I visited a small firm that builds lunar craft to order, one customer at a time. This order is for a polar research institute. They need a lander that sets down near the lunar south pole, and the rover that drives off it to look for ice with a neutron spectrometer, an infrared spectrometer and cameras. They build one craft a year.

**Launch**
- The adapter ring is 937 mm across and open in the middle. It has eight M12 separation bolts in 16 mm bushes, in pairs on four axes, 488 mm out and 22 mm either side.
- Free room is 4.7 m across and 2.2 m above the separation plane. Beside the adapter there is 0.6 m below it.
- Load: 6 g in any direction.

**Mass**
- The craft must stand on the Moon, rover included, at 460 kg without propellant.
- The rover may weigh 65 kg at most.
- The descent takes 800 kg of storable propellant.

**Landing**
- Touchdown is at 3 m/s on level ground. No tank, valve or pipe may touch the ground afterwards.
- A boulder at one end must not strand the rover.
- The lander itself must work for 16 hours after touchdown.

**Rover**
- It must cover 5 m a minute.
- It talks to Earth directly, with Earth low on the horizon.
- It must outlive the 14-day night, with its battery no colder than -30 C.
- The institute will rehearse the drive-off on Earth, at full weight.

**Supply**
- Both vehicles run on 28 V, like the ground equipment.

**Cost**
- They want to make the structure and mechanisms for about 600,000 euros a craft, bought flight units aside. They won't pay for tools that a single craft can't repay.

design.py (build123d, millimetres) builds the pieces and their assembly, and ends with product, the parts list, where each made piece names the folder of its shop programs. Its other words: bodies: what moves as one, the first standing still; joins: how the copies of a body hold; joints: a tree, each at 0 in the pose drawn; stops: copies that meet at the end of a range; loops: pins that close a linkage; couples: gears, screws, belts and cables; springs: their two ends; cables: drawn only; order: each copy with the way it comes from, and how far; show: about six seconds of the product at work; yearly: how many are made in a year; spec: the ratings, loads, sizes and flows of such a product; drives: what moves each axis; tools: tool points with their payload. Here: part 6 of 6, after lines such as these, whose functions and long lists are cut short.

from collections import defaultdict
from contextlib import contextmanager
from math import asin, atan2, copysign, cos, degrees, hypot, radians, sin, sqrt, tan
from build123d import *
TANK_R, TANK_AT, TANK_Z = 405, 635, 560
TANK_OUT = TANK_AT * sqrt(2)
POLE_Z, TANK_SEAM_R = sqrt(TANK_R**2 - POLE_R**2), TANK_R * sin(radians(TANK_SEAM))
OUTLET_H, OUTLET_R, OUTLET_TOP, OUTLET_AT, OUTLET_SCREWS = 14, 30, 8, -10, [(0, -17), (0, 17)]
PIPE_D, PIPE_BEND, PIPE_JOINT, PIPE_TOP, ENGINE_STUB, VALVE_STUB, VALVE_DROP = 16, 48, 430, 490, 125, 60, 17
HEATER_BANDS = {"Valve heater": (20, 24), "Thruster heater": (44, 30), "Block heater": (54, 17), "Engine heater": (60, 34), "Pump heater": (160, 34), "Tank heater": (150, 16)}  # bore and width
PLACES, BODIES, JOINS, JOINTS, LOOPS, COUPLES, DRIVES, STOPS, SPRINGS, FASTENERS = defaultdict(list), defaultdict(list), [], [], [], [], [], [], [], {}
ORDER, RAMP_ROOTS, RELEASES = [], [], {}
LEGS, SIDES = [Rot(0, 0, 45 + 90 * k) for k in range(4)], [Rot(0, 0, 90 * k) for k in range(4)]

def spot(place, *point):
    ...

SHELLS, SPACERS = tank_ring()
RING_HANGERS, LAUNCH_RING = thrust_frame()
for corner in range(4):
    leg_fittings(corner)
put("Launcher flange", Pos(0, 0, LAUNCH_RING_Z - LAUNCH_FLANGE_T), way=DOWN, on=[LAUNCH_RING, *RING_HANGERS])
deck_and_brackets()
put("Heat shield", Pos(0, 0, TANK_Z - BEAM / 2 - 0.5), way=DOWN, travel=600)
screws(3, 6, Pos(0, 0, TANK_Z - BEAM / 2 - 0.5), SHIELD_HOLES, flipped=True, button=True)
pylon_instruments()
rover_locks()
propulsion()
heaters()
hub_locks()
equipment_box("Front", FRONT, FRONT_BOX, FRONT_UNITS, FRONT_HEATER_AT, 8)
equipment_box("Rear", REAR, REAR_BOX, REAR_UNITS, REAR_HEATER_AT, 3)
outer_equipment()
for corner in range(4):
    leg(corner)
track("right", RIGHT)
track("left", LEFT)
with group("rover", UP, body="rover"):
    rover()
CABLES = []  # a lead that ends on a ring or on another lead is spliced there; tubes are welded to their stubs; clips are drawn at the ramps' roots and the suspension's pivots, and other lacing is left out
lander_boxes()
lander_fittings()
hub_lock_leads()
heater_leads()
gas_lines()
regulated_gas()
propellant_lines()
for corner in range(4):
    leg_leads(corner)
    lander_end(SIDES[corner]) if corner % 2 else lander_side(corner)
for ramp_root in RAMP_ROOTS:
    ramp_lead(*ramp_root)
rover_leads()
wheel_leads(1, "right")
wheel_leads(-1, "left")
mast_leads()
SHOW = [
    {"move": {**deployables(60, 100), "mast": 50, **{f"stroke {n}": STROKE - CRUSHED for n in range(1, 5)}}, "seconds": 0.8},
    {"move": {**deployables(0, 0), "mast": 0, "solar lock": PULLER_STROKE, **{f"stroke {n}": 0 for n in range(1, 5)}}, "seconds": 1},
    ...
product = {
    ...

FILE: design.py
    # Supply rails and what hangs on them
    #   Lander 28 V, 60 A: battery and isotope generator, through the power unit's safing plug, arming relay and fuses.
    #     In cruise the rover's shut panel faces the sun, and its 120 W come down the umbilical in the rear lock bridge (4.3 A on two
    #     pairs of contacts, and the bus on the other three): with the generator's 6 W they carry the 90 W cruise load and the heaters.
    #     The ring is a loom in which each unit has cores of its own. Trunk to the front box: two flight computers, inertial unit,
    #     radar, driver board, heater. From the ring: touchdown switches, trackers, sun sensors, transponder.
    #     Four fused heater outputs of the power unit, 2 A each, feed through the ring the trace heaters of all propellant lines, the wraps
    #     of the feed pipes, and the bands on outlet valves, thrusters, engines and diaphragm tanks: 104 W in all, of which the
    #     thermostats (on at 8 C, off at 15 C) take about 33 W in shade.
    #     The valve drive unit, on the computers' bus, switches 44 pairs of 2 A at most: 3 engines, 16 thruster nozzles, 4 outlet valves,
    #     8 gas valves, 2 diaphragm tanks, 4 ramp pin pullers, 6 hub locks, the umbilical. It reads the potentiometers of the 8 ramp hinges and 2 booms.
    #     The driver board lets go the 8 ramp hinges, 2 booms and 4 locks one at a time, 1 A each.
    #     A coaxial lead runs from the S-band transponder to the balun in each boom's cone.
    #   Rover 28 V, 10 A: solar cells and battery, each with its own lead to the computer's charge regulator, fuses and motor cut-off relay.
    #     Each of three driver boards runs one axle (two brushless motors with Hall encoders; a shunt measures each one's current, and
    #     a comparator limits it to 1 A) and two steppers with potentiometers (0.6 A a winding): mast and head on the first, dish and
    #     solar panel on the second. The third's four stepper bridges feed the heaters of battery and spectrometer and the pin pullers
    #     of mast and panel (1 A each). At night two isotope capsules on the battery give 17 W.
    #     Cameras, probe, spectrometer and radio hang on the computer; the cones (S-band) and the dish (X-band) on the radio.
    "cables": CABLES,
    "order": ORDER,
    "show": SHOW,
    "spec": {"grams": 460000, "volts": 28,
             "hot": {copy: celsius for name, celsius in (("Box heater", 45), ("Isotope heater", 70), ("Pipe wrap", 30), *((band, 30) for band in HEATER_BANDS))
                     for copy in (f"{name}-{k + 1}" for k in range(len(PLACES[name])))},
             "loads": [{"in": "Tank belt-1", "bar": 3}, {"in": "Inner bottle shell-1", "bar": 60}],
             "flows": [{"of": "propellant", "bar": 3, "in": spot(LEGS[0], TANK_OUT + OUTLET_AT, 0, TANK_Z - POLE_Z), "out": spot(LEGS[0], ENGINE_STUB, 0, PIPE_TOP), "bore": 10}]},
}
